We need a ready-to-run 1:18 radio-controlled electric monster truck with four-wheel drive, for teenagers and hobby beginners who've outgrown toys. It should look like a proper pickup and be worth repairing. Plan on 30,000 a year at a middle price: cost matters, but not so much that it breaks in a week. It has to go assembled into our standard tray, 300 x 220 x 125 mm inside, and weigh under 1 kg with its battery. I want at least 20 km/h on the flat, a 30 degree bank climbed, 20 mm of wheel travel, 12 mm of clearance under the lowest point when it stands, and 25 degrees of steering each way, even with the tyres scrubbing.

It'll be jumped with the throttle open, driven into kerbs and held with its wheels jammed. None of that should strip gears, kill the servo or burn the electronics. Expect puddles, wet grass, sand, and anything from -10 to 40 °C. Owners must be able to swap the battery without tools and without taking the body off. The body should also come off without tools.

Use what we already stock. The pack is 7.2 V, 102 x 17 x 29 mm, with a 20 A fuse. The brushed 380 motor does 22,000 rpm, has a 27.7 mm can about 38 mm long, a 2.3 mm shaft and two M2.5 holes 16 mm apart. The servo is 28.2 x 12.8 x 27 mm and gives 0.25 N m. Motor and servo together draw about 13 A when jammed. Wheels go on the usual 12 mm hexagon, and the truck has to work with our current handset. We mould plastics and assemble in-house, have a small machine room, and use the usual outside firms for castings, machined and sintered metal, presswork, wire, sheet forming, rubber, plating and circuit boards.

**Design reasoning**

**What the truck has to survive**

Four cases set the sizes: a landing with the throttle open, a kerb hitting a front wheel, a jammed drive, and grit. The tray and the 1 kg limit bound the rest. I set the wheelbase at 180 mm, the track at 160 mm and the tyres at 74 mm diameter.

**Design decisions**

1. **One motor, one shaft, two gearboxes.** A motor at each end would remove the centre shaft. But two jammed motors draw about 25 A, which overloads the pack's 20 A fuse. One motor therefore drives a shaft down the middle, and the same gearbox, turned round, serves both ends.

2. **Reduction.** Spur and pinion have 60 and 16 teeth, the bevels 28 and 11: 60/16 x 28/11 = 9.5:1. Free speed is 22,000/9.5 x 0.232 m a turn, about 32 km/h; at four fifths of that the truck does 26. The jammed motor gives an estimated 0.17 N m at the spur, so 0.17 x 28/11 / 0.037 = 11.7 N at the tyres. A 30 degree bank needs 0.855 x 9.81 x 0.5 = 4.2 N.

3. **A clutch before the gears split.** Cork pads on both sides of the spur are squeezed by disc springs at 39 N. With friction near 0.37 and a mean radius of 8.25 mm, they hold 2 x 0.37 x 39 x 8.25 = 0.24 N m. That passes the motor's 0.17 and should slip on a landing. A clutch in each differential would have to hold 28/11 times as much, and there would be two.

4. **A loose centre shaft.** Its 5 mm heads sit in 5.2 mm cups and can rock 2.6 degrees, which over 90.9 mm takes up 4 mm of offset. The gearboxes need no dowels between them.

5. **Independent suspension.** Solid axles suit the look, but the gearboxes would ride on them. One end rising 11.7 mm would tilt the centre shaft 7 degrees, beyond its 2.6. So the gearboxes stay on the chassis. Lower arms of 45 mm and upper links of 44 mm carry the hubs, and splined shafts with a universal joint at each end drive the wheels. Arms swinging 15 degrees each way give 23 mm of travel. The coil-over shocks are oil-filled, and snap-on clips set their preload.

6. **Battery on edge, loaded from below.** The body covers the top, so a top hatch is out. The pack stands in a box on the left; laid flat it would need 12 mm more width and sit 6 mm further off centre. Motor, servo and controller partly balance it on the right. The door hooks in at the front and a quarter-turn latch holds the rear. Its thumb bar stands 4 mm below the floor, which makes it the lowest point.

7. **Steering that gives.** The servo arm (14 mm) turns a crank (11.2 mm), whose 10.5 mm arm turns the knuckle's 12.5 mm arm, so 26.5 degrees at the servo gives about 28 at the wheel. Three split spring bands join servo and arm. They start to open at an estimated 0.12 N m and reach 0.24 with the wheels knocked to full lock, just under the servo's 0.25. Knocked from one lock to the other, they reach about 0.35, which is over it.

8. **One sealed board.** Speed control, the handset's radio module and the servo's 5 V supply share a board potted in resin. The model shows it bare but for switch, servo pins and leads: its circuit, thermistor included, is still to be drawn. The case stands ahead of the motor.

9. **A thin body on four posts.** Formed polycarbonate, 1.3 mm as sheet and down to 0.5 mm where drawn most, bends in a roll-over. Four wire clips hold it.

**Who makes what, and what it asks of the shape**

- *Glass-filled nylon, moulded:* chassis, gearboxes, differential cups, hubs, knuckles, driveshafts. These locate the drive line or carry its torque, and must be stiff. They need even walls, draft, and slides for cross holes.
- *Plain nylon, moulded:* arms, links, cranks, wheels, bumpers, body mounts. These take the knocks and should bend.
- *Acetal, moulded:* spur, ring gears, pistons and joint blocks, which slide or mesh.
- *Steel, metal injection moulded:* small bevels, stubs and axles. Teeth and forks come out in one shot; threads and the axles' bearing seats are cut afterwards.
- *Steel from bar:* input shafts and drive cups. *Brass, turned and hobbed:* motor pinion.
- *Steel wire, headed:* centre shaft, shock rods, pivot balls.
- *Zinc, die-cast:* motor mount and clutch plates. The mount's bearing seat is bored and its screw holes are tapped, so they can be used again and again.
- *Others:* compression-moulded tyres, die-cut cork, coiled springs, a vacuum-formed body.

**Bought in**

Motor, servo, pack, sealed ball bearings (8 x 12 x 3.5 and 5 x 8 x 2.5 mm), screws, hinge pins, O-rings, disc springs, connectors and the sealed switch.

**Order of assembly**

1. Build the differentials, shocks and hubs on the bench.
2. Lay the steering cranks and drag link in the chassis.
3. Drop in the front gearbox, then the centre shaft, then the rear gearbox with clutch, mount and motor already on it. Screw their inner feet and the mount down from below; the bumpers' screws take the outer feet later.
4. Fit the gear cover, arms, hubs and shocks, and screw the upper links, already on the gearboxes, to the hubs.
5. Fit the track rods, servo, top brace and crank posts.
6. Program and pot the board, glue on its lid, tape the case in and plug in the leads.
7. Add bumpers, body mounts and wheels.
8. Load the pack, hook in the door, screw on its latch, clip on the body.

**Against the brief**

Two changes called for below are not yet in the model: it still has the full play in the cranks and drag link, and it lacks the foam under the gearbox's nose and at the gear cover's front.

- Tray: met, 266 x 199 x 110 mm with the wheels straight, in 300 x 220 x 125.
- Mass: met, 855 g of the 1 kg allowed.
- 20 km/h: 26 on paper; to be tested.
- 30 degree bank: 4.2 N needed of 11.7 N; to be tested.
- Wheel travel: met, 23 mm for the 20 asked.
- Clearance: 17.5 mm as drawn. With about 0.165 kg sprung at each corner, the springs settle some 3 mm, leaving about 14.5. Tyre squash is to be tested.
- Steering: **missed at one wheel.** Free, both pass 25 degrees. With all pivot play taken up against the turn, the left wheel is estimated to reach only 24.0 to 24.7. That is the price of pivots that run freely as moulded; more throw would put the knuckles on their stops. So the play in both cranks and the drag link must be reduced before release; how close a fit still runs freely, wet or dry, has to be worked out.
- Servo protection: to be tested. Whether the servo's gears bear the 0.35 N m of a knock from lock to lock, or the bands must be softer, has to be settled before release. Tyre scrub at rest takes an estimated 0.06 N m at the servo, half of what opens the bands.
- Landings and kerbs: to be tested. The gears' teeth have yet to be worked out at the clutch's 0.24 N m. Worn pads still hold about 0.21 N m by estimate. Resetting the clutch means taking off the gear cover and motor.
- Jammed wheels: to be tested. The potted board has no heat sink and its case is ABS, so it relies on firmware and a thermistor to cut the current.
- Water and sand: to be tested. Board and bearings are sealed, but the gear cover leaves an opening of about 12 x 10 mm under the gearbox's nose, and a gap on the left between its front edge, the motor mount and the battery box, so sand can reach the spur, and the motor's cooling slots are open. The differentials' outputs rely on grease, without seals. Before release, closed-cell foam must fill the opening under the nose and the gap at the cover's front; that it stays clear of the turning clutch has to be checked.
- -10 to 40 °C: to be tested. The acetal journals are 0.05 mm tight in their bearings; 30 degrees of cooling takes about 0.03.
- Battery and body without tools: met, one latch and four clips.
- Stocked parts and 12 mm hexagon: met; the box leaves 0.7 mm over the pack.
- Handset: its radio module is to go on the board; pairing to be tested.
- Middle price at 30,000 a year: not costed.
- Hard use and repair: to be tested. Most worn pieces unscrew, but the potted board and the glued tyres are replaced whole.

design.py (build123d, millimetres) builds the pieces and their assembly, and ends with product, the parts list, where each made piece names the folder of its shop programs. Its other words: bodies: what moves as one, the first standing still; joins: how the copies of a body hold; joints: a tree, each at 0 in the pose drawn; stops: copies that meet at the end of a range; loops: pins that close a linkage; couples: gears, screws, belts and cables; rolls: how it runs on the floor; springs: their two ends; cables: drawn only; order: each copy with the way it comes from, and how far; show: about six seconds of the product at work; along: threaded on before the wire is fixed; bends: pressed aside as the other moves; yearly: how many are made in a year; spec: the ratings, loads, sizes and flows of such a product. Part 1 of 3:

FILE: design.py
"""1:18 four-wheel-drive monster truck. The nose points to -x, the battery lies on the left (-y)."""
from contextlib import contextmanager
from math import acos, asin, atan2, cos, degrees, dist, hypot, pi, radians, sin, tan

from build123d import *


WHEELBASE, TRACK, TYRE_R = 180, 160, 37
DIFF_Z = 40  # height of the drive line; the chassis' heights count from it
DRAFT = 0.75
UP = (Align.CENTER, Align.CENTER, Align.MIN)
SIDES = (1, -1)

# Screws for plastics, 2.2, and shoulder screws with a 2.5 thread
PILOT, CLEAR, SINK_D, SINK_DEPTH = 1.7, 2.4, 4.3, 8.2
SHOULDER_D, SHOULDER_L, SHOULDER_THREAD, PIVOT_PILOT = 3.4, 4.4, (2.5, 5), 2
EYE_R, EYE_W, EYE_BORE = 3.2, 4, 3.6  # moulded eyes and pivots run on the shoulders with 0.2 of play
SHOCK_THREAD, HINGE_PIN = 8, PIVOT_PILOT - 0.2  # thread length of the shocks' screws; shank of the arms' screw pins, with its play in chassis, hubs and carriers
BIG_BEARING, SMALL_BEARING = (8, 12, 3.5), (5, 8, 2.5)  # MR128-2RS and MR85-2RS, with rubber seals on both faces: bore, outside, width

# Chassis
FLOOR, UNDER, WALL_TOP = -16.5, -18.5, -7.5
TUB_PLAN = [(-76.7, 20), (-67, 29.5), (-56, 34), (-40, 34), (-28, 35.5), (48, 35.5), (55, 33.5), (68, 32), (73, 20)]
TONGUE = (113, 13)  # the ends that carry the gearboxes, two diameters wide beside their screws: reach, half width
BOX_Y, BOX_IN, BOX_WALL, BOX_TOP = -22, (104, 20), 1.6, 29.5
HOOD_X, HOOD_W, HOOD_Z = -57, 14, 8  # hood on the box's front
LEAD_WINDOW = (-38, -23, 17, 25)  # x and z; leads and plug pass the box's inner wall here, over the top brace
VENTS = [(-47, -29, -22), (-9, 0, 9), (46, 28, 21)]  # x of each triangle's corners
PACK, PACK_Z = (102, 17, 29), -15.5  # six 2/3 A cells
PLUG_X, PLUG_Z = 10, PACK_Z + PACK[2]  # far enough back that the leads let the plug out of the box
LATCH, LATCH_R, LATCH_FLAT, POCKET_Z = (61, -24), 6.8, 3.5, -12  # the latch's disc lies in a pocket of the floor
LATCH_DISC, LATCH_SHOULDER = (1.7, 3.3), (4, 4.5)  # an O-ring under the screw's head brakes it
THUMB_BAR, THUMB_GAP, LATCH_WELL = (22, 3, 4), 0.5, 3.8  # length, thickness, height below the floor; its gap to the floor; radius round the screw's head
LATCH_TURN, LATCH_PEG, PEG_D, DOOR_TAB = 90, 5.3, 2.8, (52.1, 53.5, 57.2, 4)  # tab: x of its riser and its tip, half width
BRACE_Z = 15

# Gearbox, from its differential's centre: x toward the truck's middle
DRUM_R, DRUM_W, ROOM_R, ROOM_W, SEAT_Y = 16.3, 10.8, 15, 9, 9.3
NOSE_SEATS, NOSE_X, END_FLOAT = (16, 21.5), 24, 0.2
FOOT_Y, INNER_FOOT, OUTER_FOOT, FOOT_TOP, PAD_X = 8.5, 15, -18.3, 4, 19.5
CASE_SCREW, MOUNT_SCREW, TOWER_T = (6, 19), (6, 28), 3.5
RING, BEVEL, SIDE, SPIDER = 28, 11, 16, 10  # teeth; module 1, and 0.6 in the differential
SPUR, PINION, MODULE, BACKLASH = 60, 16, 0.5, 0.06
RATIO = SPUR / PINION * RING / BEVEL
DIFF_IN, DIFF_BACK, DIFF_HUB, CUP_RIM, GASKET_T = 5.9, 8.2, 14, 5.2, 0.9
DIFF_SCREW, DIFF_SCREW_R = (1.8, 8, 3.5), 8.5  # thread, length, head
DIFF_JOURNAL = BIG_BEARING[0] + 0.05  # the plastic stays tight in its bearing at -20 C
SHAFT_D, FLAT, SPIDER_PIN = 5, 1.8, (1.5, 15)

# Slipper and centre shaft, along the input shaft
SHAFT_START, COLLAR, PLATE_T, PAD_T, SPUR_WEB, PLATE_D = 12.9, 25, 2, 0.8, 3, 22
PAD_AF, PAD_BORE = 22.6, 11  # octagonal pads, keyed in the spur
SPUR_AT = COLLAR + PLATE_T + PAD_T
PRESSURE_AT = SPUR_AT + SPUR_WEB + PAD_T
SPRINGS_AT, SLIPPER_END, TAIL = 38.8, 46.5, (3, 5)
PLATE_JOURNAL = BIG_BEARING[0] - 0.01  # turned g6, so that the pressure plate slides in its bearing as the pads wear
DISCS, DISC_T, DISC_H, DISC_SET = 3, 0.2, 0.45, 0.19  # soft discs on the flat of their curve: 39 N and 0.24 N m, and 34 N after 0.18 of wear; the stalled motor gives 0.17 N m
CUP_D, CUP_L, CUP_BORE, SET_SCREW_AT, BONE_AT = 8, 12, 5.2, 2.6, 8.8
BONE_X = (-WHEELBASE / 2 + COLLAR + BONE_AT, WHEELBASE / 2 - SLIPPER_END - BONE_AT)

# 380 motor: 27.7 can, 2.3 shaft, M2.5 holes 16 apart
MOTOR_X, MOTOR_Y, MOTOR_SCREW, MOUNT_T, MOUNT_WEB = 51.4, MODULE * (SPUR + PINION) / 2, 8, 4.6, 2.5
MOUNT_X, COVER_X, MOUNT_FEET, COVER_TAB, PINION_W = MOTOR_X + MOUNT_T / 2, MOTOR_X + MOUNT_T + 0.1, (-5, 10), 10, 6
MOUNT_FOOT, MOUNT_TAP = (-8, 24), (5, 6)  # y of the foot's ends; depth of the M2 threads and of their holes
MOUNT_LIP = 0.6  # shoulder of the bearing's seat
PLATE_SHOULDER = WHEELBASE / 2 - MOTOR_X - MOUNT_LIP - BIG_BEARING[2] - 2 * END_FLOAT - PRESSURE_AT

# Suspension, (y, z) from the differential's centre
INNER_JOINT, HUB, LUG = (20.5, 0), (68, TYRE_R - DIFF_Z), (-7, 13)
ARM_IN, ARM_OUT = (16, -13.5), (HUB[0] + LUG[0], HUB[1] - LUG[1])
LINK_IN, LINK_OUT = (17, 12.5), (HUB[0] + LUG[0], HUB[1] + LUG[1])
ARM_L, LUG_R, LUG_W, HINGE_W, LINK_X = dist(ARM_IN, ARM_OUT), 2.8, 4, 6, 6.2
SHOCK_X, SHOCK_TOP, SHOCK_LEVER, SWING = -12.2, (13, 29), 24, 15
ARM_EARS = (10, 7.8)  # half the arm's width at its inner and outer pin
HUB_IN, HUB_OUT, JAW = 6.2, 15.5, (11.4, 15.4)
YOKE_D, YOKE_GAP, YOKE_EAR, YOKE_DEPTH, BARREL_D, JOINT_PIN = 9, 5.2, 2.2, 4.6, 2.5, 1.2
AXLE_PIN, AXLE_STEP, HEX_END, AXLE_END, HEX_AF = 17, 19.2, 20.6, 28, 12  # 12 mm wheel hexagon, M4
HEX_GATE = 6.2  # one corner of the hexagon is cut back to here, so that the gate stays clear of the wheel
WHEEL_WEB = HUB[0] + HEX_END - TRACK / 2
RIM_CHAMFER = 1.5  # inside the rim's inboard edge; it clears the track rod's end at full lock, with the linkage's play


def shock_foot(swing):
    angle = atan2(ARM_OUT[1] - ARM_IN[1], ARM_OUT[0] - ARM_IN[0]) + radians(swing)
    return ARM_IN[0] + SHOCK_LEVER * cos(angle), ARM_IN[1] + SHOCK_LEVER * sin(angle)


# Shock, down from its upper eye; filled with 500 cSt (40 wt) silicone oil under a bubble of air
SHOCK_L, CLOSED_L, OPEN_L = (dist(SHOCK_TOP, shock_foot(swing)) for swing in (0, SWING, -SWING))
BODY_TOP, CAP_THREAD_AT, BODY_COLLAR, BODY_FLOOR, GUIDE_AT, BODY_END = 5.3, 6.8, 12.8, 24, 26.5, 30
BODY_THREAD, SPACER_AT, SPRING_AT, GLAND_D = (9, 0.75), 14, 16, 3.75  # the gland squeezes the rod's O-ring by an eighth
SHOCK_BORE, PISTON_FLATS, GUIDE_FLAT = (5, 4.76), 4.2, 2.4  # at the mouth and at the floor, which leaves 1.5 under the thread; across the piston's oil passages, for half of critical damping; from the guide's axis
PISTON_D, PISTON_L, PISTON_BORE, GATE_RECESS = SHOCK_BORE[1] - 0.2, 2, 2.12, (1.4, 0.5)  # recess in the piston's lower face: width, depth
SPRING_L, SPRING_FREE, SPRING_D, SPRING_WIRE, SPRING_COILS = 24, 29.2, 11.2, 0.8, 6.5
BUFFER, BUFFER_GIVE = (2, 5, 3), 0.5  # rubber bump stop: bore, outside, length; how far it is squeezed at the end of the swing
SEAL_GAP, ROD_GROOVE, GUIDE_BARB = 0.78, (1.5, 2.1, 2.55), (0.6, 1.8, 0.3)  # groove for a DIN 6799 clip: diameter, from, to; barb: from, to, height
PISTON_AT, ROD_L, EYE_TOP = BODY_FLOOR - (OPEN_L - SHOCK_L) - ROD_GROOVE[2], 26, BODY_END + SHOCK_L - CLOSED_L + BUFFER[2] - BUFFER_GIVE

# Steering
CRANK, CRANK_ARM, CRANK_SIDE_ARM, CRANK_BOSS, CRANK_FOOT = (PAD_X, 16), 10.5, (-2, 11), (-8.5, 1.5), -9
KNUCKLE_ARM, KNUCKLE_T, LOCK, SERVO_THROW, BALL_D, BALL_H, ROD_IN = (12.5, -1), 4.8, 29.5, 26.5, 5.4, 5, 6
SERVO, SERVO_AT, SERVO_AXIS, SERVO_EAR, SERVO_HOLES = (28.2, 12.8, 27), (-29, 32, 2), 6.4, 7, (8.9, -24.3)
SAVER_ARM, SAVER_FACE, SAVER_TOP, SAVER_LUG, SAVER_R = 14, 4.2, 9, 30, 10.4
BANDS, BAND_T, BAND_W, BAND_AT, BAND_FREE = {"Inner band": 7, "Middle band": 7.4, "Outer band": 7.8}, 0.4, 5.5, 1.6, 28  # inner radii; spread by 28 degrees, the bands hold 0.12 N m, and 0.24 N m with the wheels knocked to full lock
BRACKET_Y, POST_L = SERVO_AT[1] - SERVO_EAR - 3, BRACE_Z + 2 - CRANK_FOOT

# Controller
ESC, ESC_AT, ESC_SEAM, ESC_WALL, ESC_BACK = (28, 45, 15), (-17, 19.3, FLOOR + 22.5), 10, 1.4, 0.8
BOARD, BOARD_Z, POTTING_Z = (24.6, 41.6, 1), 5, 8.4  # 1 mm is free under the lowest parts; the potting covers pads and chips; switch and servo pins stand out of it
NOTCHES = [(2.8, BOARD[1] / 2, 4, 3), *((side * 9.8, -BOARD[1] / 2, 2, 1.5) for side in SIDES)]  # x, y, width, depth: the resin goes in at one end, the air out at the far corners
BOARD_TOP, PINS, HEADER_H = BOARD_Z + BOARD[2], (-2.54, 0, 2.54), 5.08  # a double insulator keeps the plug's seat over the case's rim
SWITCH_AT, HEADER_AT, LAMP_AT, LEAD_D = (8.6, 13), (2.8, 13), (8.6, 6.2), 2.3  # leads of 0.75 mm2 in silicone
WIRE_PADS = {"motor a": (-9.8, -11.1), "motor b": (9.8, -11.1), "plus": (0, -3), "minus": (0, -8.2)}

# Bumpers, body mounts and shell
BUMPER_X, BUMPER_Z, BUMPER_BEND, BUMPER_SWEEP = -41, (10, 24), 20, 0.25
SKID = [(BUMPER_X, BUMPER_Z[0]), (-25, UNDER - 2)]
POST, POST_SEAT, POST_D, REAR_RISE, SHELL_T, CLIP_WIRE = (7.5, 25), 41, 4.2, 4, 0.5, 0.9
SHELL_SHEET = 1.3  # 0.050 inch; forming thins it to half, and to SHELL_T where it is drawn most
CLIP_Z = POST_SEAT + SHELL_SHEET + CLIP_WIRE / 2
CLIP_START, CLIP_BACK, CLIP_LOOP, CLIP_CREST, CLIP_WRAP, CLIP_RAMP = 7.5, 0.8, 2.1, 1.4, 48, 40  # the straight leg's tip; the loop's flat; radii; angles round the post and of the lead-in
POSTS = [(end * (WHEELBASE / 2 - POST[0]), side * POST[1], DIFF_Z + POST_SEAT + REAR_RISE * (end > 0)) for end in SIDES for side in SIDES]


def peg(a, b, d, tip=None, mode=Mode.ADD):
    """A round bar from a to b; with tip, a cone."""
    run = Vector(b) - Vector(a)
    with Locations(Plane(a, z_dir=run)):
        Cone(d / 2, tip / 2, run.length, align=UP, mode=mode) if tip else Cylinder(d / 2, run.length, align=UP, mode=mode)


def hole(a, b, d, tip=None):
    peg(a, b, d, tip, Mode.SUBTRACT)


def boss(a, b, d):
    """A round boss with draft from a to b."""
    peg(a, b, d, d - 2 * tan(radians(DRAFT)) * dist(a, b))


def countersink(x, y, z, way=1, d=CLEAR, head=SINK_D):
    hole((x, y, z), (x, y, z + way * (head - d) / 2), head, d)
    hole((x, y, z), (x, y, z + way * 2.5), d)


def anticlockwise(points):
    return points if sum(p[0] * q[1] - q[0] * p[1] for p, q in zip(points, points[1:] + points[:1])) > 0 else points[::-1]


def prism(plane, points, amount, radius=0, taper=0, both=False, mode=Mode.ADD):
    with BuildSketch(plane) as outline:
        Polygon(*anticlockwise(points), align=None)
        if radius:
            fillet(outline.vertices(), radius)
    extrude(outline.sketch, amount, taper=taper, both=both, mode=mode)


def turned(*points, mode=Mode.ADD):
    """An outline of (radius, z) turned about z."""
    with BuildSketch(Plane.XZ) as outline:
        Polygon(*points, align=None)
    revolve(outline.sketch, Axis.Z, mode=mode)


def rect(u0, u1, v0, v1):
    return [(u0, v0), (u1, v0), (u1, v1), (u0, v1)]


def both_sides(half, axis=1):
    """Half an outline and its mirror image; axis is the coordinate that changes its sign."""
    return anticlockwise(half + [(u, -v) if axis else (-u, v) for u, v in half[::-1] if (u, v)[axis]])


def polar(r, angle):
    return r * cos(radians(angle)), r * sin(radians(angle))


def octagon(across):
    return [polar(across / 2 / cos(pi / 8), angle) for angle in range(0, 360, 45)]


def flatted_hole(z, depth):
    """Takes the 5 mm shafts by their flat."""
    with BuildSketch(Plane.XY.offset(z)) as outline:
        Circle(SHAFT_D / 2 + 0.05)
        split(bisect_by=Plane.YZ.offset(FLAT + 0.05), keep=Keep.BOTTOM)
    extrude(outline.sketch, depth, mode=Mode.SUBTRACT)


def flat(z0, z1, at=FLAT):
    prism(Plane.XY.offset(z0), rect(at, 5, -3, 3), z1 - z0, mode=Mode.SUBTRACT)


# Gears

def tooth_gap(module, teeth, pressure, backlash=BACKLASH):
    """The gap between two involute teeth, on +x."""
    r, inv = module * teeth / 2, lambda a: tan(a) - a
    base, root, tip = r * cos(radians(pressure)), r - 1.25 * module, r + 1.05 * module
    half = lambda rho: degrees((pi * module / 2 + backlash) / (2 * r) + inv(acos(min(base / rho, 1))) - inv(radians(pressure)))
    start = base if base > root + 0.2 * module else root
    flank = [polar(rho, half(rho)) for rho in (start, (start + tip) / 2, tip)]
    with BuildSketch() as gap:
        with BuildLine():
            ThreePointArc(*flank)
            Line(flank[2], (tip + module, 0))
            if start > root:
                Line(flank[0], polar(root, 0.9 * half(start)))
            mirror(about=Plane.XZ)
            x, y = polar(root, 0.9 * half(start)) if start > root else flank[0]
            Line((x, y), (x, -y))
        make_face()
    return gap.face()


def spur_teeth(teeth, z, width):
    with BuildSketch(Plane.XY.offset(z)) as outline:
        Circle(MODULE * (teeth + 2) / 2)
        with PolarLocations(0, teeth):
            add(tooth_gap(MODULE, teeth, 20), mode=Mode.SUBTRACT)
    extrude(outline.sketch, width)


def bevel_gear(module, teeth, mate, face, back, backlash=BACKLASH):
    """Straight bevel teeth of 25 degrees on a disc that ends at z = back; the cones' apex is the origin."""
    cone, reach = atan2(teeth, mate), module * hypot(teeth, mate) / 2
    spot = lambda height, share: (share * (reach * sin(cone) + height * cos(cone)), share * (reach * cos(cone) - height * sin(cone)))
    toe, heel = spot(-1.35 * module, 1 - face / reach), spot(0.9 * module, 1)
    gap = tooth_gap(module, teeth / cos(cone), 25, backlash)
    ends = [Plane((0, 0, share * reach / cos(cone)), (cos(cone), 0, -sin(cone)), (sin(cone), 0, cos(cone))) * gap.scale(share, about=(0, 0, 0)) for share in (0.55, 1.25)]
    with BuildPart() as gear:
        turned((0, toe[1]), toe, spot(0.9 * module, 1 - face / reach), heel, (heel[0], back), (0, back))
        with PolarLocations(0, teeth):
            add(Solid.make_loft([end.outer_wire() for end in ends], ruled=True), mode=Mode.SUBTRACT)
    return gear.part


def diff_screws(z):
    return [(*polar(DIFF_SCREW_R, angle), z) for angle in range(45, 360, 90)]


def diff_hub(way, shoulder=SEAT_Y):
    """Journal for an MR128 bearing, bored for a stub."""
    seat = DIFF_JOURNAL / 2
    turned(*[(r, way * z) for r, z in ((0, 7), (4.6, 7), (4.6, shoulder), (seat, shoulder), (seat, DIFF_HUB - 0.6), (seat - 0.2, DIFF_HUB), (0, DIFF_HUB))])
    hole((0, 0, 0), (0, 0, way * DIFF_HUB), SHAFT_D + 0.2)


def make_ring_gear():
    with BuildPart() as gear:
        add(bevel_gear(1, RING, BEVEL, 3.2, DIFF_BACK))
        hole((0, 0, 0), (0, 0, DIFF_IN), 21.1)
        diff_hub(1)
        for spot in diff_screws(DIFF_BACK):
            countersink(*spot, -1, DIFF_SCREW[0] + 0.2, DIFF_SCREW[2])
    return gear.part


def make_diff_cup():
    with BuildPart() as cup:
        with BuildSketch(Plane.XY.offset(CUP_RIM)):
            Circle(8.7)
            with Locations(*diff_screws(0)):
                Circle(1.95)
        extrude(amount=-CUP_RIM - DIFF_BACK + 0.4, taper=DRAFT)
        diff_hub(-1, SEAT_Y - END_FLOAT)
        turned((0, CUP_RIM - 1.5), (10.5, CUP_RIM - 1.5), (10.5, DIFF_IN), (9.6, DIFF_IN), (9.6, CUP_RIM), (0, CUP_RIM))  # the lip centres and seats the ring gear, and sets the gasket's squeeze
        hole((0, 0, CUP_RIM), (0, 0, -DIFF_IN), 13.2, 12.9)
        for u, v in (SPIDER_PIN, SPIDER_PIN[::-1]):  # slots for the crossed pins
            prism(Plane.XY.offset(CUP_RIM), rect(-u / 2 - 0.12, u / 2 + 0.12, -v / 2 - 0.12, v / 2 + 0.12), -CUP_RIM - SPIDER_PIN[0] / 2, taper=DRAFT, mode=Mode.SUBTRACT)
        for x, y, z in diff_screws(CUP_RIM):
            hole((x, y, z), (x, y, z - 5.7), 0.8 * DIFF_SCREW[0])
    return cup.part


def make_gasket():
    with BuildPart() as gasket:
        with BuildSketch():
            Circle(9.3)
            Circle(6.3, mode=Mode.SUBTRACT)
            with PolarLocations(DIFF_SCREW_R + 1, 4, 45):
                SlotCenterToCenter(2, DIFF_SCREW[0] + 0.1, mode=Mode.SUBTRACT)
        extrude(amount=GASKET_T)
    return gasket.part


def make_bevel_pinion():
    with BuildPart() as gear:
        add(bevel_gear(1, BEVEL, RING, 3.2, 14.4, 0.16))
        peg((0, 0, 14.4), (0, 0, NOSE_SEATS[0]), 6.4)
        flatted_hole(SHAFT_START, 4)
        hole((0, 0, 11), (0, 0, SHAFT_START), 2.2)
        hole((0, 0, 11), (0, 0, 12.55), 5.3, 2.2)
    return gear.part


def make_side_gear():
    with BuildPart() as gear:
        add(bevel_gear(0.6, SIDE, SPIDER, 1.8, 4.4))
        peg((0, 0, 4.4), (0, 0, DIFF_IN - 0.15), 7.6)
        hole((0, 0, 0), (0, 0, 2.6), 4.4)
        flatted_hole(3.5, 3)
        Hole(1.1)
    return gear.part


def make_spider_gear():
    with BuildPart() as gear:
        add(bevel_gear(0.6, SPIDER, SIDE, 1.8, 5.15))
        peg((0, 0, 5.15), (0, 0, 6.15), 3.4)
        Hole(SPIDER_PIN[0] / 2 + 0.06)
    return gear.part


def make_spider_pin():
    d, length = SPIDER_PIN
    with BuildPart() as pin:
        peg((-length / 2, 0, 0), (length / 2, 0, 0), d)
        Box(d + 0.1, 2 * d, d, align=UP, mode=Mode.SUBTRACT)  # halving notch
    return pin.part


def make_spur():
    with BuildPart() as gear:
        spur_teeth(SPUR, -1, SPUR_WEB + 2)
        for z, way in ((0, -1), (SPUR_WEB, 1)):
            prism(Plane.XY.offset(z), octagon(PAD_AF + 0.3), way, mode=Mode.SUBTRACT)
        Hole(SHAFT_D / 2 + 0.08)
    return gear.part


def make_pinion():
    with BuildPart() as gear:
        spur_teeth(PINION, 0, PINION_W)
        Hole(1.14)  # 0.02 tight on the motor's shaft
    return gear.part


# Slipper and shafts

def input_journal():
    """The part of an input shaft that lies in the gearbox."""
    peg((0, 0, SHAFT_START), (0, 0, NOSE_X + END_FLOAT), SHAFT_D - 0.01)
    peg((0, 0, NOSE_X + END_FLOAT), (0, 0, COLLAR), 6.4)
    flat(SHAFT_START, NOSE_SEATS[0] - 0.1)
    hole((0, 0, SHAFT_START), (0, 0, SHAFT_START + 5.5), 2)
    hole((0, 0, SHAFT_START), (0, 0, SHAFT_START + 6.5), 1.6)


def shaft_tail(z):
    peg((0, 0, z), (0, 0, z + TAIL[1]), TAIL[0] - 0.03)
    flat(z + 0.5, z + TAIL[1], 1.1)


def make_input_shaft():
    with BuildPart() as shaft:
        input_journal()
        shaft_tail(COLLAR)
    return shaft.part


def make_slipper_shaft():
    with BuildPart() as shaft:
        input_journal()
        peg((0, 0, COLLAR), (0, 0, SPRINGS_AT - 2.5), SHAFT_D - 0.01)
        peg((0, 0, SPRINGS_AT - 2.5), (0, 0, SPRINGS_AT - 1), 3)
        peg((0, 0, SPRINGS_AT - 1), (0, 0, SLIPPER_END), 4)  # M4
        flat(COLLAR, SLIPPER_END)
        shaft_tail(SLIPPER_END)
    return shaft.part


def make_slipper_plate():
    with BuildPart() as plate:
        Cylinder(PLATE_D / 2, PLATE_T, align=UP)
        chamfer(plate.edges().sort_by(Axis.Z)[0], 0.6)
        flatted_hole(0, PLATE_T)
    return plate.part


def make_pressure_plate():
    r, seat, end = PLATE_JOURNAL / 2, PLATE_SHOULDER, SPRINGS_AT - PRESSURE_AT
    with BuildPart() as plate:
        turned((0, 0), (PLATE_D / 2, 0), (PLATE_D / 2, PLATE_T - 0.6), (PLATE_D / 2 - 0.6, PLATE_T), (4.8, PLATE_T), (4.6, seat), (r, seat), (r, end), (0, end))
        flatted_hole(0, 3)
        hole((0, 0, 3), (0, 0, end), SHAFT_D + 0.1, SHAFT_D + 0.3)
    return plate.part


def make_slipper_pad():
    with BuildPart() as pad:
        prism(Plane.XY, octagon(PAD_AF), PAD_T)
        Hole(PAD_BORE / 2)
    return pad.part

def make_drive_cup():
    with BuildPart() as cup:
        Cylinder(CUP_D / 2, CUP_L, align=UP)
        Hole(TAIL[0] / 2)
        hole((0, 0, TAIL[1] + 0.5), (0, 0, CUP_L), CUP_BORE)
        prism(Plane.XY.offset(BONE_AT - 1.5), rect(-0.85, 0.85, -5, 5), 6, mode=Mode.SUBTRACT)
        hole((0, 0, SET_SCREW_AT), (CUP_D, 0, SET_SCREW_AT), 2.5)  # M2.5
    return cup.part


def make_centre_shaft():
    length = BONE_X[1] - BONE_X[0]
    with BuildPart() as shaft:
        Cylinder(1.75, length, align=UP)
        with Locations((0, 0, 0), (0, 0, length)):
            Cylinder(2.5, 4.4)
            Cylinder(0.75, 6, rotation=(90, 0, 0), mode=Mode.SUBTRACT)
    return shaft.part


def yoke(base):
    """Fork of a universal joint: its pin lies along x, its shank toward +z."""
    with BuildSketch(Plane.YZ) as ear:
        Circle(YOKE_EAR)
        Rectangle(2 * YOKE_EAR, YOKE_DEPTH, align=(Align.CENTER, Align.MIN))
    extrude(ear.sketch, YOKE_D, both=True)
    Cylinder(YOKE_D / 2, 20, rotation=(0, 0, 90), mode=Mode.INTERSECT)
    Box(YOKE_GAP, 20, 20, mode=Mode.SUBTRACT)
    with Locations((0, 0, YOKE_DEPTH)):
        Cylinder(YOKE_D / 2, base - YOKE_DEPTH, rotation=(0, 0, 90), align=UP)


def make_stub():
    end = INNER_JOINT[0] - 3.5
    with BuildPart() as stub:
        yoke(INNER_JOINT[0] - DIFF_HUB - 0.15)
        peg((0, 0, 5), (0, 0, end), SHAFT_D)
        flat(INNER_JOINT[0] - DIFF_IN, end)
        hole((-5, 0, 0), (5, 0, 0), BARREL_D + 0.1)
        hole((0, 0, end), (0, 0, end - 5), 2)  # M2
        hole((0, 0, end), (0, 0, end - 6), 1.6)
    return stub.part


def make_axle():
    with BuildPart() as axle:
        yoke(HUB_IN)
        turned((0, HUB_IN), (3.995, HUB_IN), (3.995, HUB_IN + 3.4), (2.495, HUB_IN + 3.4), (2.495, AXLE_STEP), (2, AXLE_STEP), (2, AXLE_END), (0, AXLE_END))
        hole((-5, 0, 0), (5, 0, 0), BARREL_D + 0.1)
        hole((-5, 0, AXLE_PIN), (5, 0, AXLE_PIN), 1.55)
    return axle.part


def spline(z, length, width, taper, mode):
    rib, reach = width / 2, 2 + width / 2
    prism(Plane.XY.offset(z), both_sides([(reach, rib), (rib, rib), (rib, reach), (-rib, reach), (-rib, rib), (-reach, rib)]), length, taper=taper, mode=mode)


def make_outer_shaft():
    with BuildPart() as shaft:
        yoke(31)
        spline(31, -24, 2.4, 0.55, Mode.SUBTRACT)
        hole((-5, 0, 0), (5, 0, 0), JOINT_PIN + 0.15)
    return shaft.part


def make_inner_shaft():
    with BuildPart() as shaft:
        yoke(7)
        spline(7, 24, 1.8, 0, Mode.ADD)
        hole((-5, 0, 0), (5, 0, 0), JOINT_PIN + 0.15)
    return shaft.part


def make_joint_block():
    with BuildPart() as block:
        Box(*[YOKE_GAP - 0.2] * 3)
        Hole(BARREL_D / 2 + 0.05)
        hole((-3, 0, 0), (3, 0, 0), JOINT_PIN + 0.1)  # lets the knurl through
    return block.part


def make_barrel_pin():
    with BuildPart() as pin:
        Cylinder(BARREL_D / 2, YOKE_D - 0.4)
        hole((-2, 0, 0), (2, 0, 0), JOINT_PIN)  # the cross pin's knurl bites here
    return pin.part


# Gearboxes

def gearbox_half(way):
    """Half a drum with half seats for two MR128 bearings; way is the side of the split that it lies on."""
    with BuildPart() as half:
        peg((0, -DRUM_W, 0), (0, DRUM_W, 0), 2 * DRUM_R)
        prism(Plane.YZ, rect(-DRUM_W, DRUM_W, -20, 20), way * 20, taper=DRAFT, mode=Mode.INTERSECT)
        peg((0, -SEAT_Y - 4.6, 0), (0, SEAT_Y + 4.6, 0), 15.2)
        foot, top = (INNER_FOOT, -7.5) if way > 0 else (OUTER_FOOT, FOOT_TOP + 1)
        for side in SIDES:
            prism(Plane.YZ, rect(side * (2 * FOOT_Y - DRUM_W), side * DRUM_W, FLOOR - 1, top), foot + way * 2.6, taper=DRAFT)
            hole((foot, side * FOOT_Y, FLOOR - 1), (foot, side * FOOT_Y, FLOOR + SINK_DEPTH), PILOT)
        split(bisect_by=Plane.XY.offset(FLOOR))
        split(bisect_by=Plane.YZ, keep=Keep.TOP if way > 0 else Keep.BOTTOM)
    return half.part


def gearbox_room():
    with BuildPart() as room:
        peg((0, -ROOM_W, 0), (0, ROOM_W, 0), 2 * ROOM_R)
        prism(Plane.YZ, rect(-ROOM_W, ROOM_W, -20, 20), 20, taper=DRAFT, both=True, mode=Mode.INTERSECT)
        for reach, d in ((SEAT_Y + BIG_BEARING[2], BIG_BEARING[1]), (16, 10.8)):
            peg((0, -reach, 0), (0, reach, 0), d)
    return room.part


def make_gearbox_inner():
    y, z = CASE_SCREW
    with BuildPart() as case:
        add(gearbox_half(1))
        boss((10, 0, 0), (17, 0, 0), 17.2)
        boss((17, 0, 0), (NOSE_X, 0, 0), 12)
        prism(Plane.YZ, rect(-2.4, 2.4, 4, BRACE_Z + 1), PAD_X + 2.6, taper=DRAFT)  # pad for top brace or gear cover
        prism(Plane.XY.offset(BRACE_Z), rect(7.5, 30, -3, 3), 3, mode=Mode.SUBTRACT)
        hole((PAD_X, 0, BRACE_Z), (PAD_X, 0, BRACE_Z - 5.2), PILOT)
        for side in SIDES:
            prism(Plane.YZ, rect(side * y - 2.2, side * y + 2.2, 12, z + 2.2), 7, 2, DRAFT)
            hole((0, side * y, z), (7, side * y, z), PILOT)
        add(gearbox_room(), mode=Mode.SUBTRACT)
        hole((8, 0, 0), (15.2, 0, 0), 14.4, 14.1)
        hole((0, 0, 0), (NOSE_X, 0, 0), 7)
        hole((0, 0, 0), (NOSE_SEATS[0] + SMALL_BEARING[2], 0, 0), SMALL_BEARING[1])  # MR85 seats
        hole((NOSE_SEATS[1], 0, 0), (NOSE_X, 0, 0), SMALL_BEARING[1])
    return case.part


def make_gearbox_outer():
    tower = [(0, 12), (10, 9.5), (20, 9.5), (20, 15), (12.5, 22), (16.5, 27), (16, 32), (10, 32), (7, 31), (0, 31)]
    with BuildPart() as case:
        add(gearbox_half(-1))
        prism(Plane.XY.offset(FOOT_TOP), rect(-25, -DRUM_R + 0.4, -12, 12), 2, mode=Mode.SUBTRACT)  # seat of the bumper brace
        prism(Plane.YZ, both_sides(tower[:-1], 0), -TOWER_T, taper=DRAFT)
        prism(Plane.YZ, [(-2.8, 22), (2.8, 22), (1.5, 28.5), (-1.5, 28.5)], -TOWER_T, 1, -DRAFT, mode=Mode.SUBTRACT)
        for side in SIDES:
            prism(Plane.YZ, rect(side * 8.7, side * 10.6, 11, SHOCK_TOP[1] - 1), -2 * TOWER_T, taper=DRAFT)  # rib from the shock's boss to the drum
            y, z, face = side * SHOCK_TOP[0], SHOCK_TOP[1], SHOCK_X + SHOULDER_L / 2
            peg((0, y, z), (face, y, z), 8.6, 5.2)
            hole((face, y, z), (0, y, z), PIVOT_PILOT + 0.12, PIVOT_PILOT - 0.1)
            for (y, z), reach in ((LINK_IN, LUG_W), (MOUNT_SCREW, POST[0] - 2)):
                boss((0, side * y, z), (reach, side * y, z), 5.2)
                hole((reach, side * y, z), (reach * (1 - 6.2 / abs(reach)), side * y, z), PILOT if y == MOUNT_SCREW[0] else PIVOT_PILOT)
            hole((0, side * CASE_SCREW[0], CASE_SCREW[1]), (-TOWER_T, side * CASE_SCREW[0], CASE_SCREW[1]), CLEAR)
            hole((OUTER_FOOT, side * FOOT_Y, FOOT_TOP), (OUTER_FOOT, side * FOOT_Y, FOOT_TOP - 5.2), PILOT)
        add(gearbox_room(), mode=Mode.SUBTRACT)
    return case.part


def mount_holes():
    """Mouths and directions of the motor mount's four M2 holes."""
    return [(Vector(x, y, MOUNT_T / 2), Vector(0, way, 0)) for xs, y, way in ((MOUNT_FEET, FLOOR, 1), ((0, COVER_TAB), BRACE_Z, -1)) for x in xs]


def make_motor_mount():
    with BuildPart() as mount:  # x across the truck, y up, z rearward from the motor's face
        with BuildSketch():
            Polygon((MOUNT_FOOT[0], FLOOR), (MOUNT_FOOT[1], FLOOR), (MOUNT_FOOT[1], 0), (14, BRACE_Z), (-3.5, BRACE_Z), (-8.5, 5), align=None)
            with Locations((MOTOR_Y, 0)):
                Circle(13)
        extrude(amount=MOUNT_T)
        hole((0, 0, 0), (0, 0, MOUNT_T), 10.8)
        hole((0, 0, MOUNT_LIP), (0, 0, MOUNT_T), BIG_BEARING[1])  # MR128 seat, bored H7
        with BuildSketch():  # slots for setting the mesh
            for y, width in ((0, 10.2), (MOTOR_SCREW, 2.7), (-MOTOR_SCREW, 2.7)):
                with Locations((MOTOR_Y, y)):
                    SlotCenterToCenter(0.8, width)
        extrude(amount=MOUNT_T, mode=Mode.SUBTRACT)
        with BuildSketch(Plane.XY.offset(MOUNT_WEB)):  # recess for the screws' heads
            with Locations((MOTOR_Y, 0)):
                SlotCenterToCenter(2 * MOTOR_SCREW, 6.4, rotation=90)
        extrude(amount=MOUNT_T, mode=Mode.SUBTRACT)
        for mouth, way in mount_holes():
            for depth, d in zip(MOUNT_TAP, (2, 1.6)):
                hole(mouth, mouth + way * depth, d)
    return mount.part


def cover_form(inset):
    with BuildPart() as form:
        with BuildSketch(Plane.YZ.offset(COVER_X)):
            Circle(17.9 - inset)
            Polygon(*rect(-17.9 + inset, 26 - inset, -20, 0), align=None)
            with Locations((MOTOR_Y, 0)):
                Circle(13 - inset)
        extrude(amount=11 - inset, taper=2)
        split(bisect_by=Plane.XY.offset(FLOOR + 0.1))
    return form.part


def make_gear_cover():
    with BuildPart() as cover:
        add(cover_form(0))
        prism(Plane.YZ.offset(COVER_X), rect(COVER_TAB - 3, COVER_TAB + 3, 8, BRACE_Z + 2), 2.3)
        for x, y, reach in ((COVER_X, COVER_TAB, MOUNT_X - 2.8 - COVER_X), (65, 0, WHEELBASE / 2 - PAD_X - 62)):  # tabs for two screws
            prism(Plane.YZ.offset(x), rect(y - 3, y + 3, BRACE_Z, BRACE_Z + 2), reach, taper=0.5)
        add(cover_form(1.3), mode=Mode.SUBTRACT)
        with BuildSketch(Plane.YZ.offset(64)):  # drops over the gearbox's nose
            Circle(6.3)
            Rectangle(12.6, 20, align=(Align.CENTER, Align.MAX))
        extrude(amount=4, mode=Mode.SUBTRACT)
        prism(Plane.YZ.offset(COVER_X), rect(-20, LATCH[1] + LATCH_R + 2, FLOOR, POCKET_Z + 1.7), 12, mode=Mode.SUBTRACT)  # stands over the latch's pocket
        for x, y in ((MOUNT_X, COVER_TAB), (WHEELBASE / 2 - PAD_X, 0)):
            hole((x, y, BRACE_Z), (x, y, BRACE_Z + 2), CLEAR)
    return cover.part


# Chassis

def box_plan(grow):
    return rect(-BOX_IN[0] / 2 - grow, BOX_IN[0] / 2 + grow, BOX_Y - BOX_IN[1] / 2 - grow, BOX_Y + BOX_IN[1] / 2 + grow)


def hood_plan(inset=0):
    return rect(HOOD_X + inset, -50, BOX_Y - HOOD_W / 2 + inset, BOX_Y + HOOD_W / 2 - inset)


def pocket_plan(x0, grow):
    r = LATCH_R + grow
    with BuildSketch() as plan:
        with Locations(LATCH):
            Circle(r)
            Rectangle(LATCH[0] - x0, 2 * r, align=(Align.MAX, Align.CENTER))
    return plan.sketch


def floor_screws():
    feet = [(end * (WHEELBASE / 2 - x), side * FOOT_Y) for end in SIDES for x in (INNER_FOOT, OUTER_FOOT) for side in SIDES]
    return feet + [(SERVO_AT[0] + x, BRACKET_Y) for x in SERVO_HOLES]


def make_chassis():
    under, floor, top = (Plane.XY.offset(z) for z in (UNDER, FLOOR, BOX_TOP))
    with BuildPart() as tub:
        with BuildSketch(under) as plan:
            Polygon(*both_sides(TUB_PLAN), align=None)
            fillet(vertices(), 6)
        extrude(amount=WALL_TOP - UNDER, taper=DRAFT)
        with BuildSketch(Plane.XY.offset(WALL_TOP)):
            add(plan.sketch_local)
            offset(amount=-1.8)
        extrude(amount=FLOOR - WALL_TOP, taper=DRAFT, mode=Mode.SUBTRACT)
        prism(floor, rect(-34, 50, -34.3, -33), WALL_TOP - FLOOR, taper=DRAFT)  # joins the rim to the box
        prism(floor, rect(-80, 80, -11.5, 11.5), 10, taper=-DRAFT, mode=Mode.SUBTRACT)
        prism(under, rect(-TONGUE[0], TONGUE[0], -TONGUE[1], TONGUE[1]), FLOOR - UNDER, 3)
        for end in SIDES:  # hinge bosses of the lower arms
            for side in SIDES:
                x, y, z = end * WHEELBASE / 2, side * ARM_IN[0], ARM_IN[1]
                with BuildSketch(Plane.YZ.offset(x)):
                    with Locations((y, z)):
                        Circle(LUG_R)
                    Polygon((side * 10, UNDER), (y - side, UNDER), (y + side * LUG_R, z), (y - side * LUG_R, z), (side * 11.2, FLOOR), (side * 10, FLOOR), align=None)
                extrude(amount=HINGE_W, both=True)
                hole((x - HINGE_W, y, z), (x + HINGE_W, y, z), PIVOT_PILOT)
        prism(Plane.XY.offset(WALL_TOP), rect(69, 75, MOTOR_Y - 2.5, MOTOR_Y + 2.5), -3, mode=Mode.SUBTRACT)  # lets a driver at the lower motor screw
        for y, way in zip(MOUNT_FOOT, (-1, 1)):  # ribs that place the motor mount
            prism(floor, rect(MOTOR_X, MOTOR_X + MOUNT_T, y + way * 0.1, y + way * 1.5), 1.6)
        extrude(floor * pocket_plan(50, 1.7), POCKET_Z + 1.5 - FLOOR, taper=DRAFT)
        prism(under, box_plan(BOX_WALL), BOX_TOP - UNDER, 4, DRAFT)
        prism(Plane.XY.offset(HOOD_Z), hood_plan(), BOX_TOP - HOOD_Z, 1, DRAFT)
        chamfer(tub.faces().sort_by(Axis.Z)[-1].outer_wire().edges(), 0.5)
        prism(under, box_plan(0), BOX_TOP - UNDER - BOX_WALL, 2.4, DRAFT, mode=Mode.SUBTRACT)
        prism(under, hood_plan(1.7), BOX_TOP - UNDER - BOX_WALL, taper=DRAFT, mode=Mode.SUBTRACT)
        prism(under, hood_plan(-0.4), HOOD_Z - UNDER, taper=DRAFT, mode=Mode.SUBTRACT)
        prism(under, box_plan(1), 1.5, 3, mode=Mode.SUBTRACT)  # rebate for the door
        prism(Plane.XZ.offset(-BOX_Y - BOX_IN[1] / 2 + 1), rect(*LEAD_WINDOW), -3, 1.5, mode=Mode.SUBTRACT)
        for x0, x1, z in ((-49, 49, PLUG_Z + 8), (-49, -41, PLUG_Z + 0.7), (41, 49, PLUG_Z + 0.7), (HOOD_X + 1, -51.3, HOOD_Z + 0.5)):  # rib that keeps the pack down by its end cells and stops its end; plug and slack lie anywhere between
            prism(top.offset(-1), rect(x0, x1, BOX_Y - 0.7, BOX_Y + 0.7), z + 1 - BOX_TOP, taper=DRAFT)
        prism(Plane.XZ.offset(-BOX_Y), [(HOOD_X + 2.2, HOOD_Z), (-50, HOOD_Z), (-50, PLUG_Z - 1)], 1, both=True, mode=Mode.SUBTRACT)  # lead-in of the end stop in the hood
        for end in SIDES:  # ribs that centre the pack, with a lead-in
            for side in SIDES:
                prism(top.offset(-1), rect(end * 48, end * 49.8, BOX_Y + side * 6.9, BOX_Y + side * 10.6), PACK_Z + 9 - BOX_TOP, taper=0.5)
        prism(Plane.YZ, [(BOX_Y + y, PACK_Z + z) for y, z in both_sides([(9.6, 7.5), (6.9, 17)], 0)], 50, both=True, mode=Mode.SUBTRACT)
        extrude(under * pocket_plan(50, 0.4), POCKET_Z - UNDER, taper=DRAFT, mode=Mode.SUBTRACT)
        for side in SIDES:  # stops for the latch's peg
            way = side * (LATCH_TURN / 2 + degrees(asin((PEG_D / 2 + 0.8) / LATCH_PEG)))
            prism(Plane((*LATCH, POCKET_Z), polar(1, way), (0, 0, -1)), rect(4, LATCH_R + 0.8, -0.8, 0.8), LATCH_DISC[0] - 0.2)
        for a, b, c in VENTS:
            for side in SIDES:
                prism(top, [(a, BOX_Y + side), (b, BOX_Y + side * 7), (c, BOX_Y + side)], -2, 0.6, mode=Mode.SUBTRACT)
        for x, y, z0, z1 in [(CRANK[0] - WHEELBASE / 2, side * CRANK[1], FLOOR, CRANK_FOOT) for side in SIDES] + [(*LATCH, POCKET_Z + 0.5, POCKET_Z + 5.6)]:
            boss((x, y, z0), (x, y, z1), 6.2)
            hole((x, y, z1), (x, y, z1 - 5.6), PIVOT_PILOT)
        for y in MOUNT_FEET:
            countersink(MOUNT_X, y, UNDER, 1, 2.2, 4.5)
        for x, y in floor_screws():
            hole((x, y, UNDER), (x, y, FLOOR), CLEAR) if abs(x) > WHEELBASE / 2 else countersink(x, y, UNDER)
    return tub.part


def make_battery_door():
    lip = (BOX_Y - HOOD_W / 2, BOX_Y + HOOD_W / 2)
    with BuildPart() as door:
        prism(Plane.XY.offset(UNDER), box_plan(0.6), 1.5, 3)
        prism(Plane.XY.offset(UNDER), rect(HOOD_X + 0.4, -50, *lip), 1.5)
        prism(Plane.XY.offset(UNDER), rect(HOOD_X + 0.4, HOOD_X + 2, *lip), 2.3)
        prism(Plane.XY.offset(FLOOR + 0.2), rect(HOOD_X - 2.6, HOOD_X + 2, *lip), 1.2)  # tongue
        x0, x1, tip, half = DOOR_TAB
        for (a, b), z, high in (((50, x1), UNDER, 1.5), ((x0, x1), UNDER, POCKET_Z - UNDER - 1), ((x0, tip), POCKET_Z - 0.1, 0.2 - LATCH_DISC[0])):  # tab that the latch turns under
            prism(Plane.XY.offset(z), rect(a, b, LATCH[1] - half, LATCH[1] + half), high, taper=DRAFT * (high > 3))
        prism(Plane.XY.offset(UNDER), rect(46.5, 49.5, BOX_Y - 6, BOX_Y + 6), 1.5, 1, mode=Mode.SUBTRACT)  # slot for a fingernail
        with Locations((0, BOX_Y, UNDER + 1)):
            with GridLocations(0, 7, 1, 3):
                Box(PACK[0] - 12, 1.1, PACK_Z - UNDER - 1, align=UP)
            with GridLocations(21, 0, 5, 1):
                Box(1.1, 14, PACK_Z - UNDER - 1, align=UP)
    return door.part


def make_latch():
    (z0, z1), (length, thick, proud), floor = LATCH_DISC, THUMB_BAR, POCKET_Z - UNDER
    with BuildPart() as bar:  # shut, it lies along the truck, and its sloped ends ride over stones
        with BuildSketch(Plane.XY.offset(z1)):
            Circle(LATCH_WELL + 1.6)
            split(bisect_by=Plane.XZ)  # the collar leaves the flat's side free for the door
            Rectangle(length + 1, thick)
        extrude(amount=floor + proud - z1, taper=DRAFT)
        turned((LATCH_WELL, z1), (LATCH_R, z1), (LATCH_R + 0.05, floor + THUMB_GAP), (length / 2, floor + THUMB_GAP), (length / 2, floor + proud / 2),
               ((length - proud) / 2, floor + proud), (LATCH_WELL + 0.1, floor + proud), mode=Mode.INTERSECT)
    with BuildPart() as latch:  # z points down from the pocket's roof; a quarter turn brings its flat to the door's tab
        turned((0, 0), (3.2, 0), (3.2, z0), (LATCH_R, z0), (LATCH_R, z1), (0, z1))
        add(bar.part)
        prism(Plane.XY, rect(-LATCH_R, LATCH_R, LATCH_FLAT, LATCH_R + 1), z1, mode=Mode.SUBTRACT)
        x, y = polar(LATCH_PEG, -LATCH_TURN / 2)
        peg((x, y, 0.2), (x, y, z0), PEG_D)
        Hole(LATCH_SHOULDER[0] / 2 + 0.1)
    return latch.part


def make_top_brace():
    x = CRANK[0] - WHEELBASE / 2
    with BuildPart() as brace:
        prism(Plane.XY, both_sides([(x - 3.5, CRANK[1] + 4.5), (x + 3, CRANK[1] + 4.5), (x + 13, 7), (-35, 3.5), (MOUNT_X + 2.3, 3.5)]), 2, 2)
        prism(Plane.XY, rect(x + 4, MOTOR_X - 1, -0.7, 0.7), -3)
        for side in SIDES:
            prism(Plane.XY, [(x - 1, side * 4), (x + 12, side * 3), (x + 2.5, side * 13), (x - 1, side * 12)], 2, 1, mode=Mode.SUBTRACT)
            hole((x, side * CRANK[1], 0), (x, side * CRANK[1], 2), EYE_BORE)
        with Locations((x, 0), (MOUNT_X, 0)):
            Hole(CLEAR / 2)
    return brace.part


def swept(y, z):
    """A point of the bumper's loop, whose ends bend back."""
    return BUMPER_X + BUMPER_SWEEP * max(abs(y) - BUMPER_BEND, 0), y, z


def make_bumper():
    (low, high), ((x0, z0), (x1, z1)) = BUMPER_Z, SKID
    loop = both_sides([(BUMPER_BEND, low), (38, low), (31, high), (BUMPER_BEND, high)], 0)
    with BuildPart() as bumper:
        prism(Plane.XZ, [(x0, z0), (x1, z1), (OUTER_FOOT + 3.5, z1), (OUTER_FOOT + 3.5, UNDER - 0.05), (x1 + 1.2, UNDER + 0.05), (x0 + 2.2, z0 - 0.5)], 30, both=True)
        prism(Plane.XY, both_sides([(x0, BUMPER_BEND), (x1, 12.5), (OUTER_FOOT + 3.5, 12)]), 30, both=True, mode=Mode.INTERSECT)
        with BuildLine() as path:
            FilletPolyline(*[swept(y, z) for y, z in loop], radius=4.5, close=True)
        with BuildSketch(path.wire() ^ 0):
            Circle(2)
        sweep()
        peg(swept(-BUMPER_BEND + 2, (low + high) / 2), swept(BUMPER_BEND - 2, (low + high) / 2), 3)
        for side in SIDES:
            peg(swept(side * (BUMPER_BEND - 2), low), swept(side * (BUMPER_BEND - 2), high), 3.4)
            countersink(OUTER_FOOT, side * FOOT_Y, z1)
    return bumper.part

def make_bumper_brace():
    with BuildPart() as brace:
        prism(Plane.XY, rect(OUTER_FOOT - 6, OUTER_FOOT + 2.2, -FOOT_Y - 2.6, FOOT_Y + 2.6), 2, 1.5)
        for side in SIDES:  # rings that cushion the bumper
            with Locations((OUTER_FOOT - 10.6, side * FOOT_Y)):
                Cylinder(6, 3, align=UP)
                Hole(4.4)
            hole((OUTER_FOOT, side * FOOT_Y, 0), (OUTER_FOOT, side * FOOT_Y, 2), CLEAR)
    return brace.part


def make_body_mount():
    (y, z), bar = MOUNT_SCREW, POST_SEAT - 5.3
    with BuildPart() as mount:
        peg((0, -POST[1], bar), (0, POST[1], bar), 3.8)
        for side in SIDES:
            prism(Plane.YZ, rect(side * y - 2.4, side * y + 2.4, z - REAR_RISE - 2.3, bar + 1), 2, 1.5, DRAFT, both=True)
            peg((0, side * (y + 2), z - 1), (0, side * (POST[1] - 0.5), bar - 1), 2.8)
            with BuildPart(mode=Mode.PRIVATE) as post:
                turned((0, -8), (1.6, -8), (POST_D / 2, -7), (POST_D / 2, -2.4), (4.5, -1.2), (4.5, -0.05), (POST_D / 2, 0), (POST_D / 2, 4.5), (1, 6.2), (0, 6.3))
            with Locations((0, side * POST[1], POST_SEAT)):
                add(post.part)
            for at, d in (((side * y, z), CLEAR), ((side * y, z - REAR_RISE), CLEAR), ((side * POST[1], CLIP_Z), CLIP_WIRE + 0.2)):
                hole((-5, *at), (5, *at), d)
    return mount.part


# Suspension

def make_arm():
    inner, outer, (wide, narrow) = HINGE_W + 0.1, LUG_W + 0.1, ARM_EARS
    plan = [(inner + 0.2, 4.5), (inner + 0.2, 0), (wide - 0.1, 0), (wide - 0.1, SHOCK_LEVER + 3), (narrow - 0.1, ARM_L - 9), (narrow - 0.1, ARM_L), (outer + 0.2, ARM_L), (outer + 0.2, ARM_L - 5)]
    with BuildPart() as arm:
        prism(Plane.XY, both_sides(plan, 0), 2, 1, both=True)
        for window in ([(-5.5, 7), (5.5, 7), (0, 13)], [(-4, 21), (0, 16.5), (4, 21), (4, 27), (-4, 27)], [(-4.8, 29.5), (4.8, 29.5), (3.6, 37), (-3.6, 37)], [(7.5, 8.5), (7.5, 21), (2, 14.7)], [(-7.5, 8.5), (-7.5, 20.5), (-2, 14.7)]):
            prism(Plane.XY, window, 2, 0.8, -DRAFT, both=True, mode=Mode.SUBTRACT)
        for y, x0, x1 in ((0, inner, wide), (ARM_L, outer, narrow)):
            for side in SIDES:
                peg((side * x0, y, 0), (side * x1, y, 0), 2 * LUG_R)
            hole((-12, y, 0), (0, y, 0), PIVOT_PILOT)  # the pin's thread bites in this ear
            hole((0, y, 0), (12, y, 0), HINGE_PIN + 0.05)  # and its tip sits still in this one
        face = SHOCK_X + SHOULDER_L / 2
        peg((face, SHOCK_LEVER, 0), (face + SHOCK_THREAD + 0.5, SHOCK_LEVER, 0), 5.2)
        hole((face, SHOCK_LEVER, 0), (0, SHOCK_LEVER, 0), PIVOT_PILOT)
    return arm.part


def link(length):
    with BuildPart() as bar:
        peg((0, 0, 0), (0, length, 0), 3.4)
        for y in (0, length):
            peg((-EYE_W / 2, y, 0), (EYE_W / 2, y, 0), 2 * EYE_R)
            hole((-EYE_W / 2, y, 0), (EYE_W / 2, y, 0), EYE_BORE)
    return bar.part


def make_camber_link():
    return link(dist(LINK_IN, LINK_OUT))


def make_drag_link():
    return link(2 * CRANK[1])


def lugs():
    """The lower one takes the hinge pin, the upper one the link's screw."""
    for side in SIDES:
        for way in SIDES:
            boss((0, LUG[0], side * LUG[1]), (way * LUG_W, LUG[0], side * LUG[1]), 2 * LUG_R)
        hole((-LUG_W, LUG[0], side * LUG[1]), (LUG_W, LUG[0], side * LUG[1]), PIVOT_PILOT)


def bearing_barrel():
    """Seats for an MR128 inside and an MR85 outside."""
    step = HUB_IN + BIG_BEARING[2]
    for y0, y1, d, tip in ((HUB_IN, step + 1, 15, None), (step + 1, step + 3, 15, 11.4), (step + 3, HUB_OUT, 11.4, None)):
        peg((0, y0, 0), (0, y1, 0), d, tip)
    for y0, y1, d in ((HUB_IN, step, BIG_BEARING[1]), (step, step + 0.4, 10.8), (step, HUB_OUT, 7), (HUB_OUT - SMALL_BEARING[2], HUB_OUT, SMALL_BEARING[1])):
        hole((0, y0, 0), (0, y1, 0), d)


def make_rear_hub():
    with BuildPart() as hub:
        for side in SIDES:
            prism(Plane.YZ, [(y, side * z) for y, z in ((LUG[0], 10.8), (HUB_IN, 6.4), (10.5, 6.4), (10.5, 8.5), (LUG[0], 15.4))], 2, taper=DRAFT, both=True)
        lugs()
        bearing_barrel()
    return hub.part


def make_carrier():
    stop = HUB_IN * cos(radians(LOCK)) - 7.5 * sin(radians(LOCK))  # the knuckle's barrel meets the spine at full lock
    with BuildPart() as carrier:
        prism(Plane.XY, [(-10, -3.6), (-3.8, -3.8), (-3.8, LUG[0]), (3.8, LUG[0]), (3.8, 1.5), (1.8, 3.6), (-3, 3.6), (-7, stop + 0.04), (-10, stop)], 20, both=True)
        prism(Plane.XZ, both_sides([(-10, JAW[1] - 0.12), (0, JAW[1]), (4, JAW[1] - 0.05), (4, JAW[0] + 0.08), (-7, JAW[0] - 0.05)]), 20, both=True, mode=Mode.INTERSECT)
        lugs()
        Hole(EYE_BORE / 2)
    return carrier.part


def make_knuckle():
    x, y = KNUCKLE_ARM
    with BuildPart() as knuckle:
        for side in SIDES:
            with BuildSketch(Plane.XY.offset(side * 6.1)):
                Circle(2.8)
                Polygon(*rect(-2, 2, 0, 10.4), align=None)
            extrude(amount=side * (JAW[0] - 6.3), taper=DRAFT)
        with BuildSketch():
            Polygon((5, HUB_IN), (7.2, HUB_IN), (x - 2.2, y), (x + 2, y), (10.4, 8), (5, 11), align=None)
            with Locations(KNUCKLE_ARM):
                Circle(2.5)
        extrude(amount=KNUCKLE_T / 2, both=True, taper=DRAFT)
        bearing_barrel()
        Hole(PIVOT_PILOT / 2)
        hole((x, y, -KNUCKLE_T / 2), (x, y, KNUCKLE_T / 2), PILOT)
    return knuckle.part


def shock_eye(z):
    peg((-EYE_W / 2, 0, z), (EYE_W / 2, 0, z), 2 * EYE_R)
    hole((-EYE_W, 0, z), (EYE_W, 0, z), EYE_BORE)


def make_shock_cap():
    with BuildPart() as cap:
        with BuildSketch(Plane.XY.offset(BODY_TOP - 0.5)):
            RegularPolygon(6.4, 6, rotation=90)
        extrude(amount=BODY_COLLAR - BODY_TOP + 0.5)
        turned((0, 2.6), (1.8, 2.7), (5.4, 3.9), (6.05, BODY_TOP), (6.05, BODY_COLLAR), (0, BODY_COLLAR), mode=Mode.ADD)
        shock_eye(0)
        hole((0, 0, BODY_TOP), (0, 0, BODY_COLLAR), BODY_THREAD[0] - BODY_THREAD[1])
        hole((0, 0, CAP_THREAD_AT), (0, 0, BODY_COLLAR), BODY_THREAD[0])  # M9 x 0.75
    return cap.part


def make_shock_body():
    r, top = BODY_THREAD[0] / 2, BODY_TOP + SEAL_GAP  # the cap seats on the collar and squeezes an O-ring on this face
    with BuildPart() as body:
        turned((SHOCK_BORE[0] / 2, top), (r - 0.45, top), (r - 0.45, CAP_THREAD_AT + 1.2), (r, CAP_THREAD_AT + 1.65), (r, BODY_COLLAR - 1.5), (r - 0.5, BODY_COLLAR - 1.5), (r - 0.5, BODY_COLLAR), (5.8, BODY_COLLAR), (5.8, SPACER_AT), (r + 0.1, SPACER_AT), (r - 0.15, BODY_END),
               (3, BODY_END), (3, GUIDE_AT), (GLAND_D / 2, GUIDE_AT), (GLAND_D / 2, BODY_FLOOR + 1.2), (1.1, BODY_FLOOR + 1.2), (1.1, BODY_FLOOR), (SHOCK_BORE[1] / 2, BODY_FLOOR))
        prism(Plane.YZ, rect(-1, 1, GUIDE_AT + GUIDE_BARB[0] - 0.1, GUIDE_AT + GUIDE_BARB[1] + 0.1), 6, both=True, mode=Mode.SUBTRACT)  # windows for the guide's barbs, outside the seal
    return body.part


def make_rod_guide():
    z0, z1, barb = GUIDE_BARB
    with BuildPart() as guide:
        Cylinder(2.98, BODY_END - GUIDE_AT, align=UP)
        split(bisect_by=Plane.ZX.offset(GUIDE_FLAT), keep=Keep.BOTTOM)  # the gate lies on this flat, clear of the body and outside the seal
        prism(Plane.XZ, both_sides([(2.8, z0), (3 + barb, z1 - 0.2), (3 + barb, z1)], 0), 0.8, both=True)
        Hole(1.08)
    return guide.part
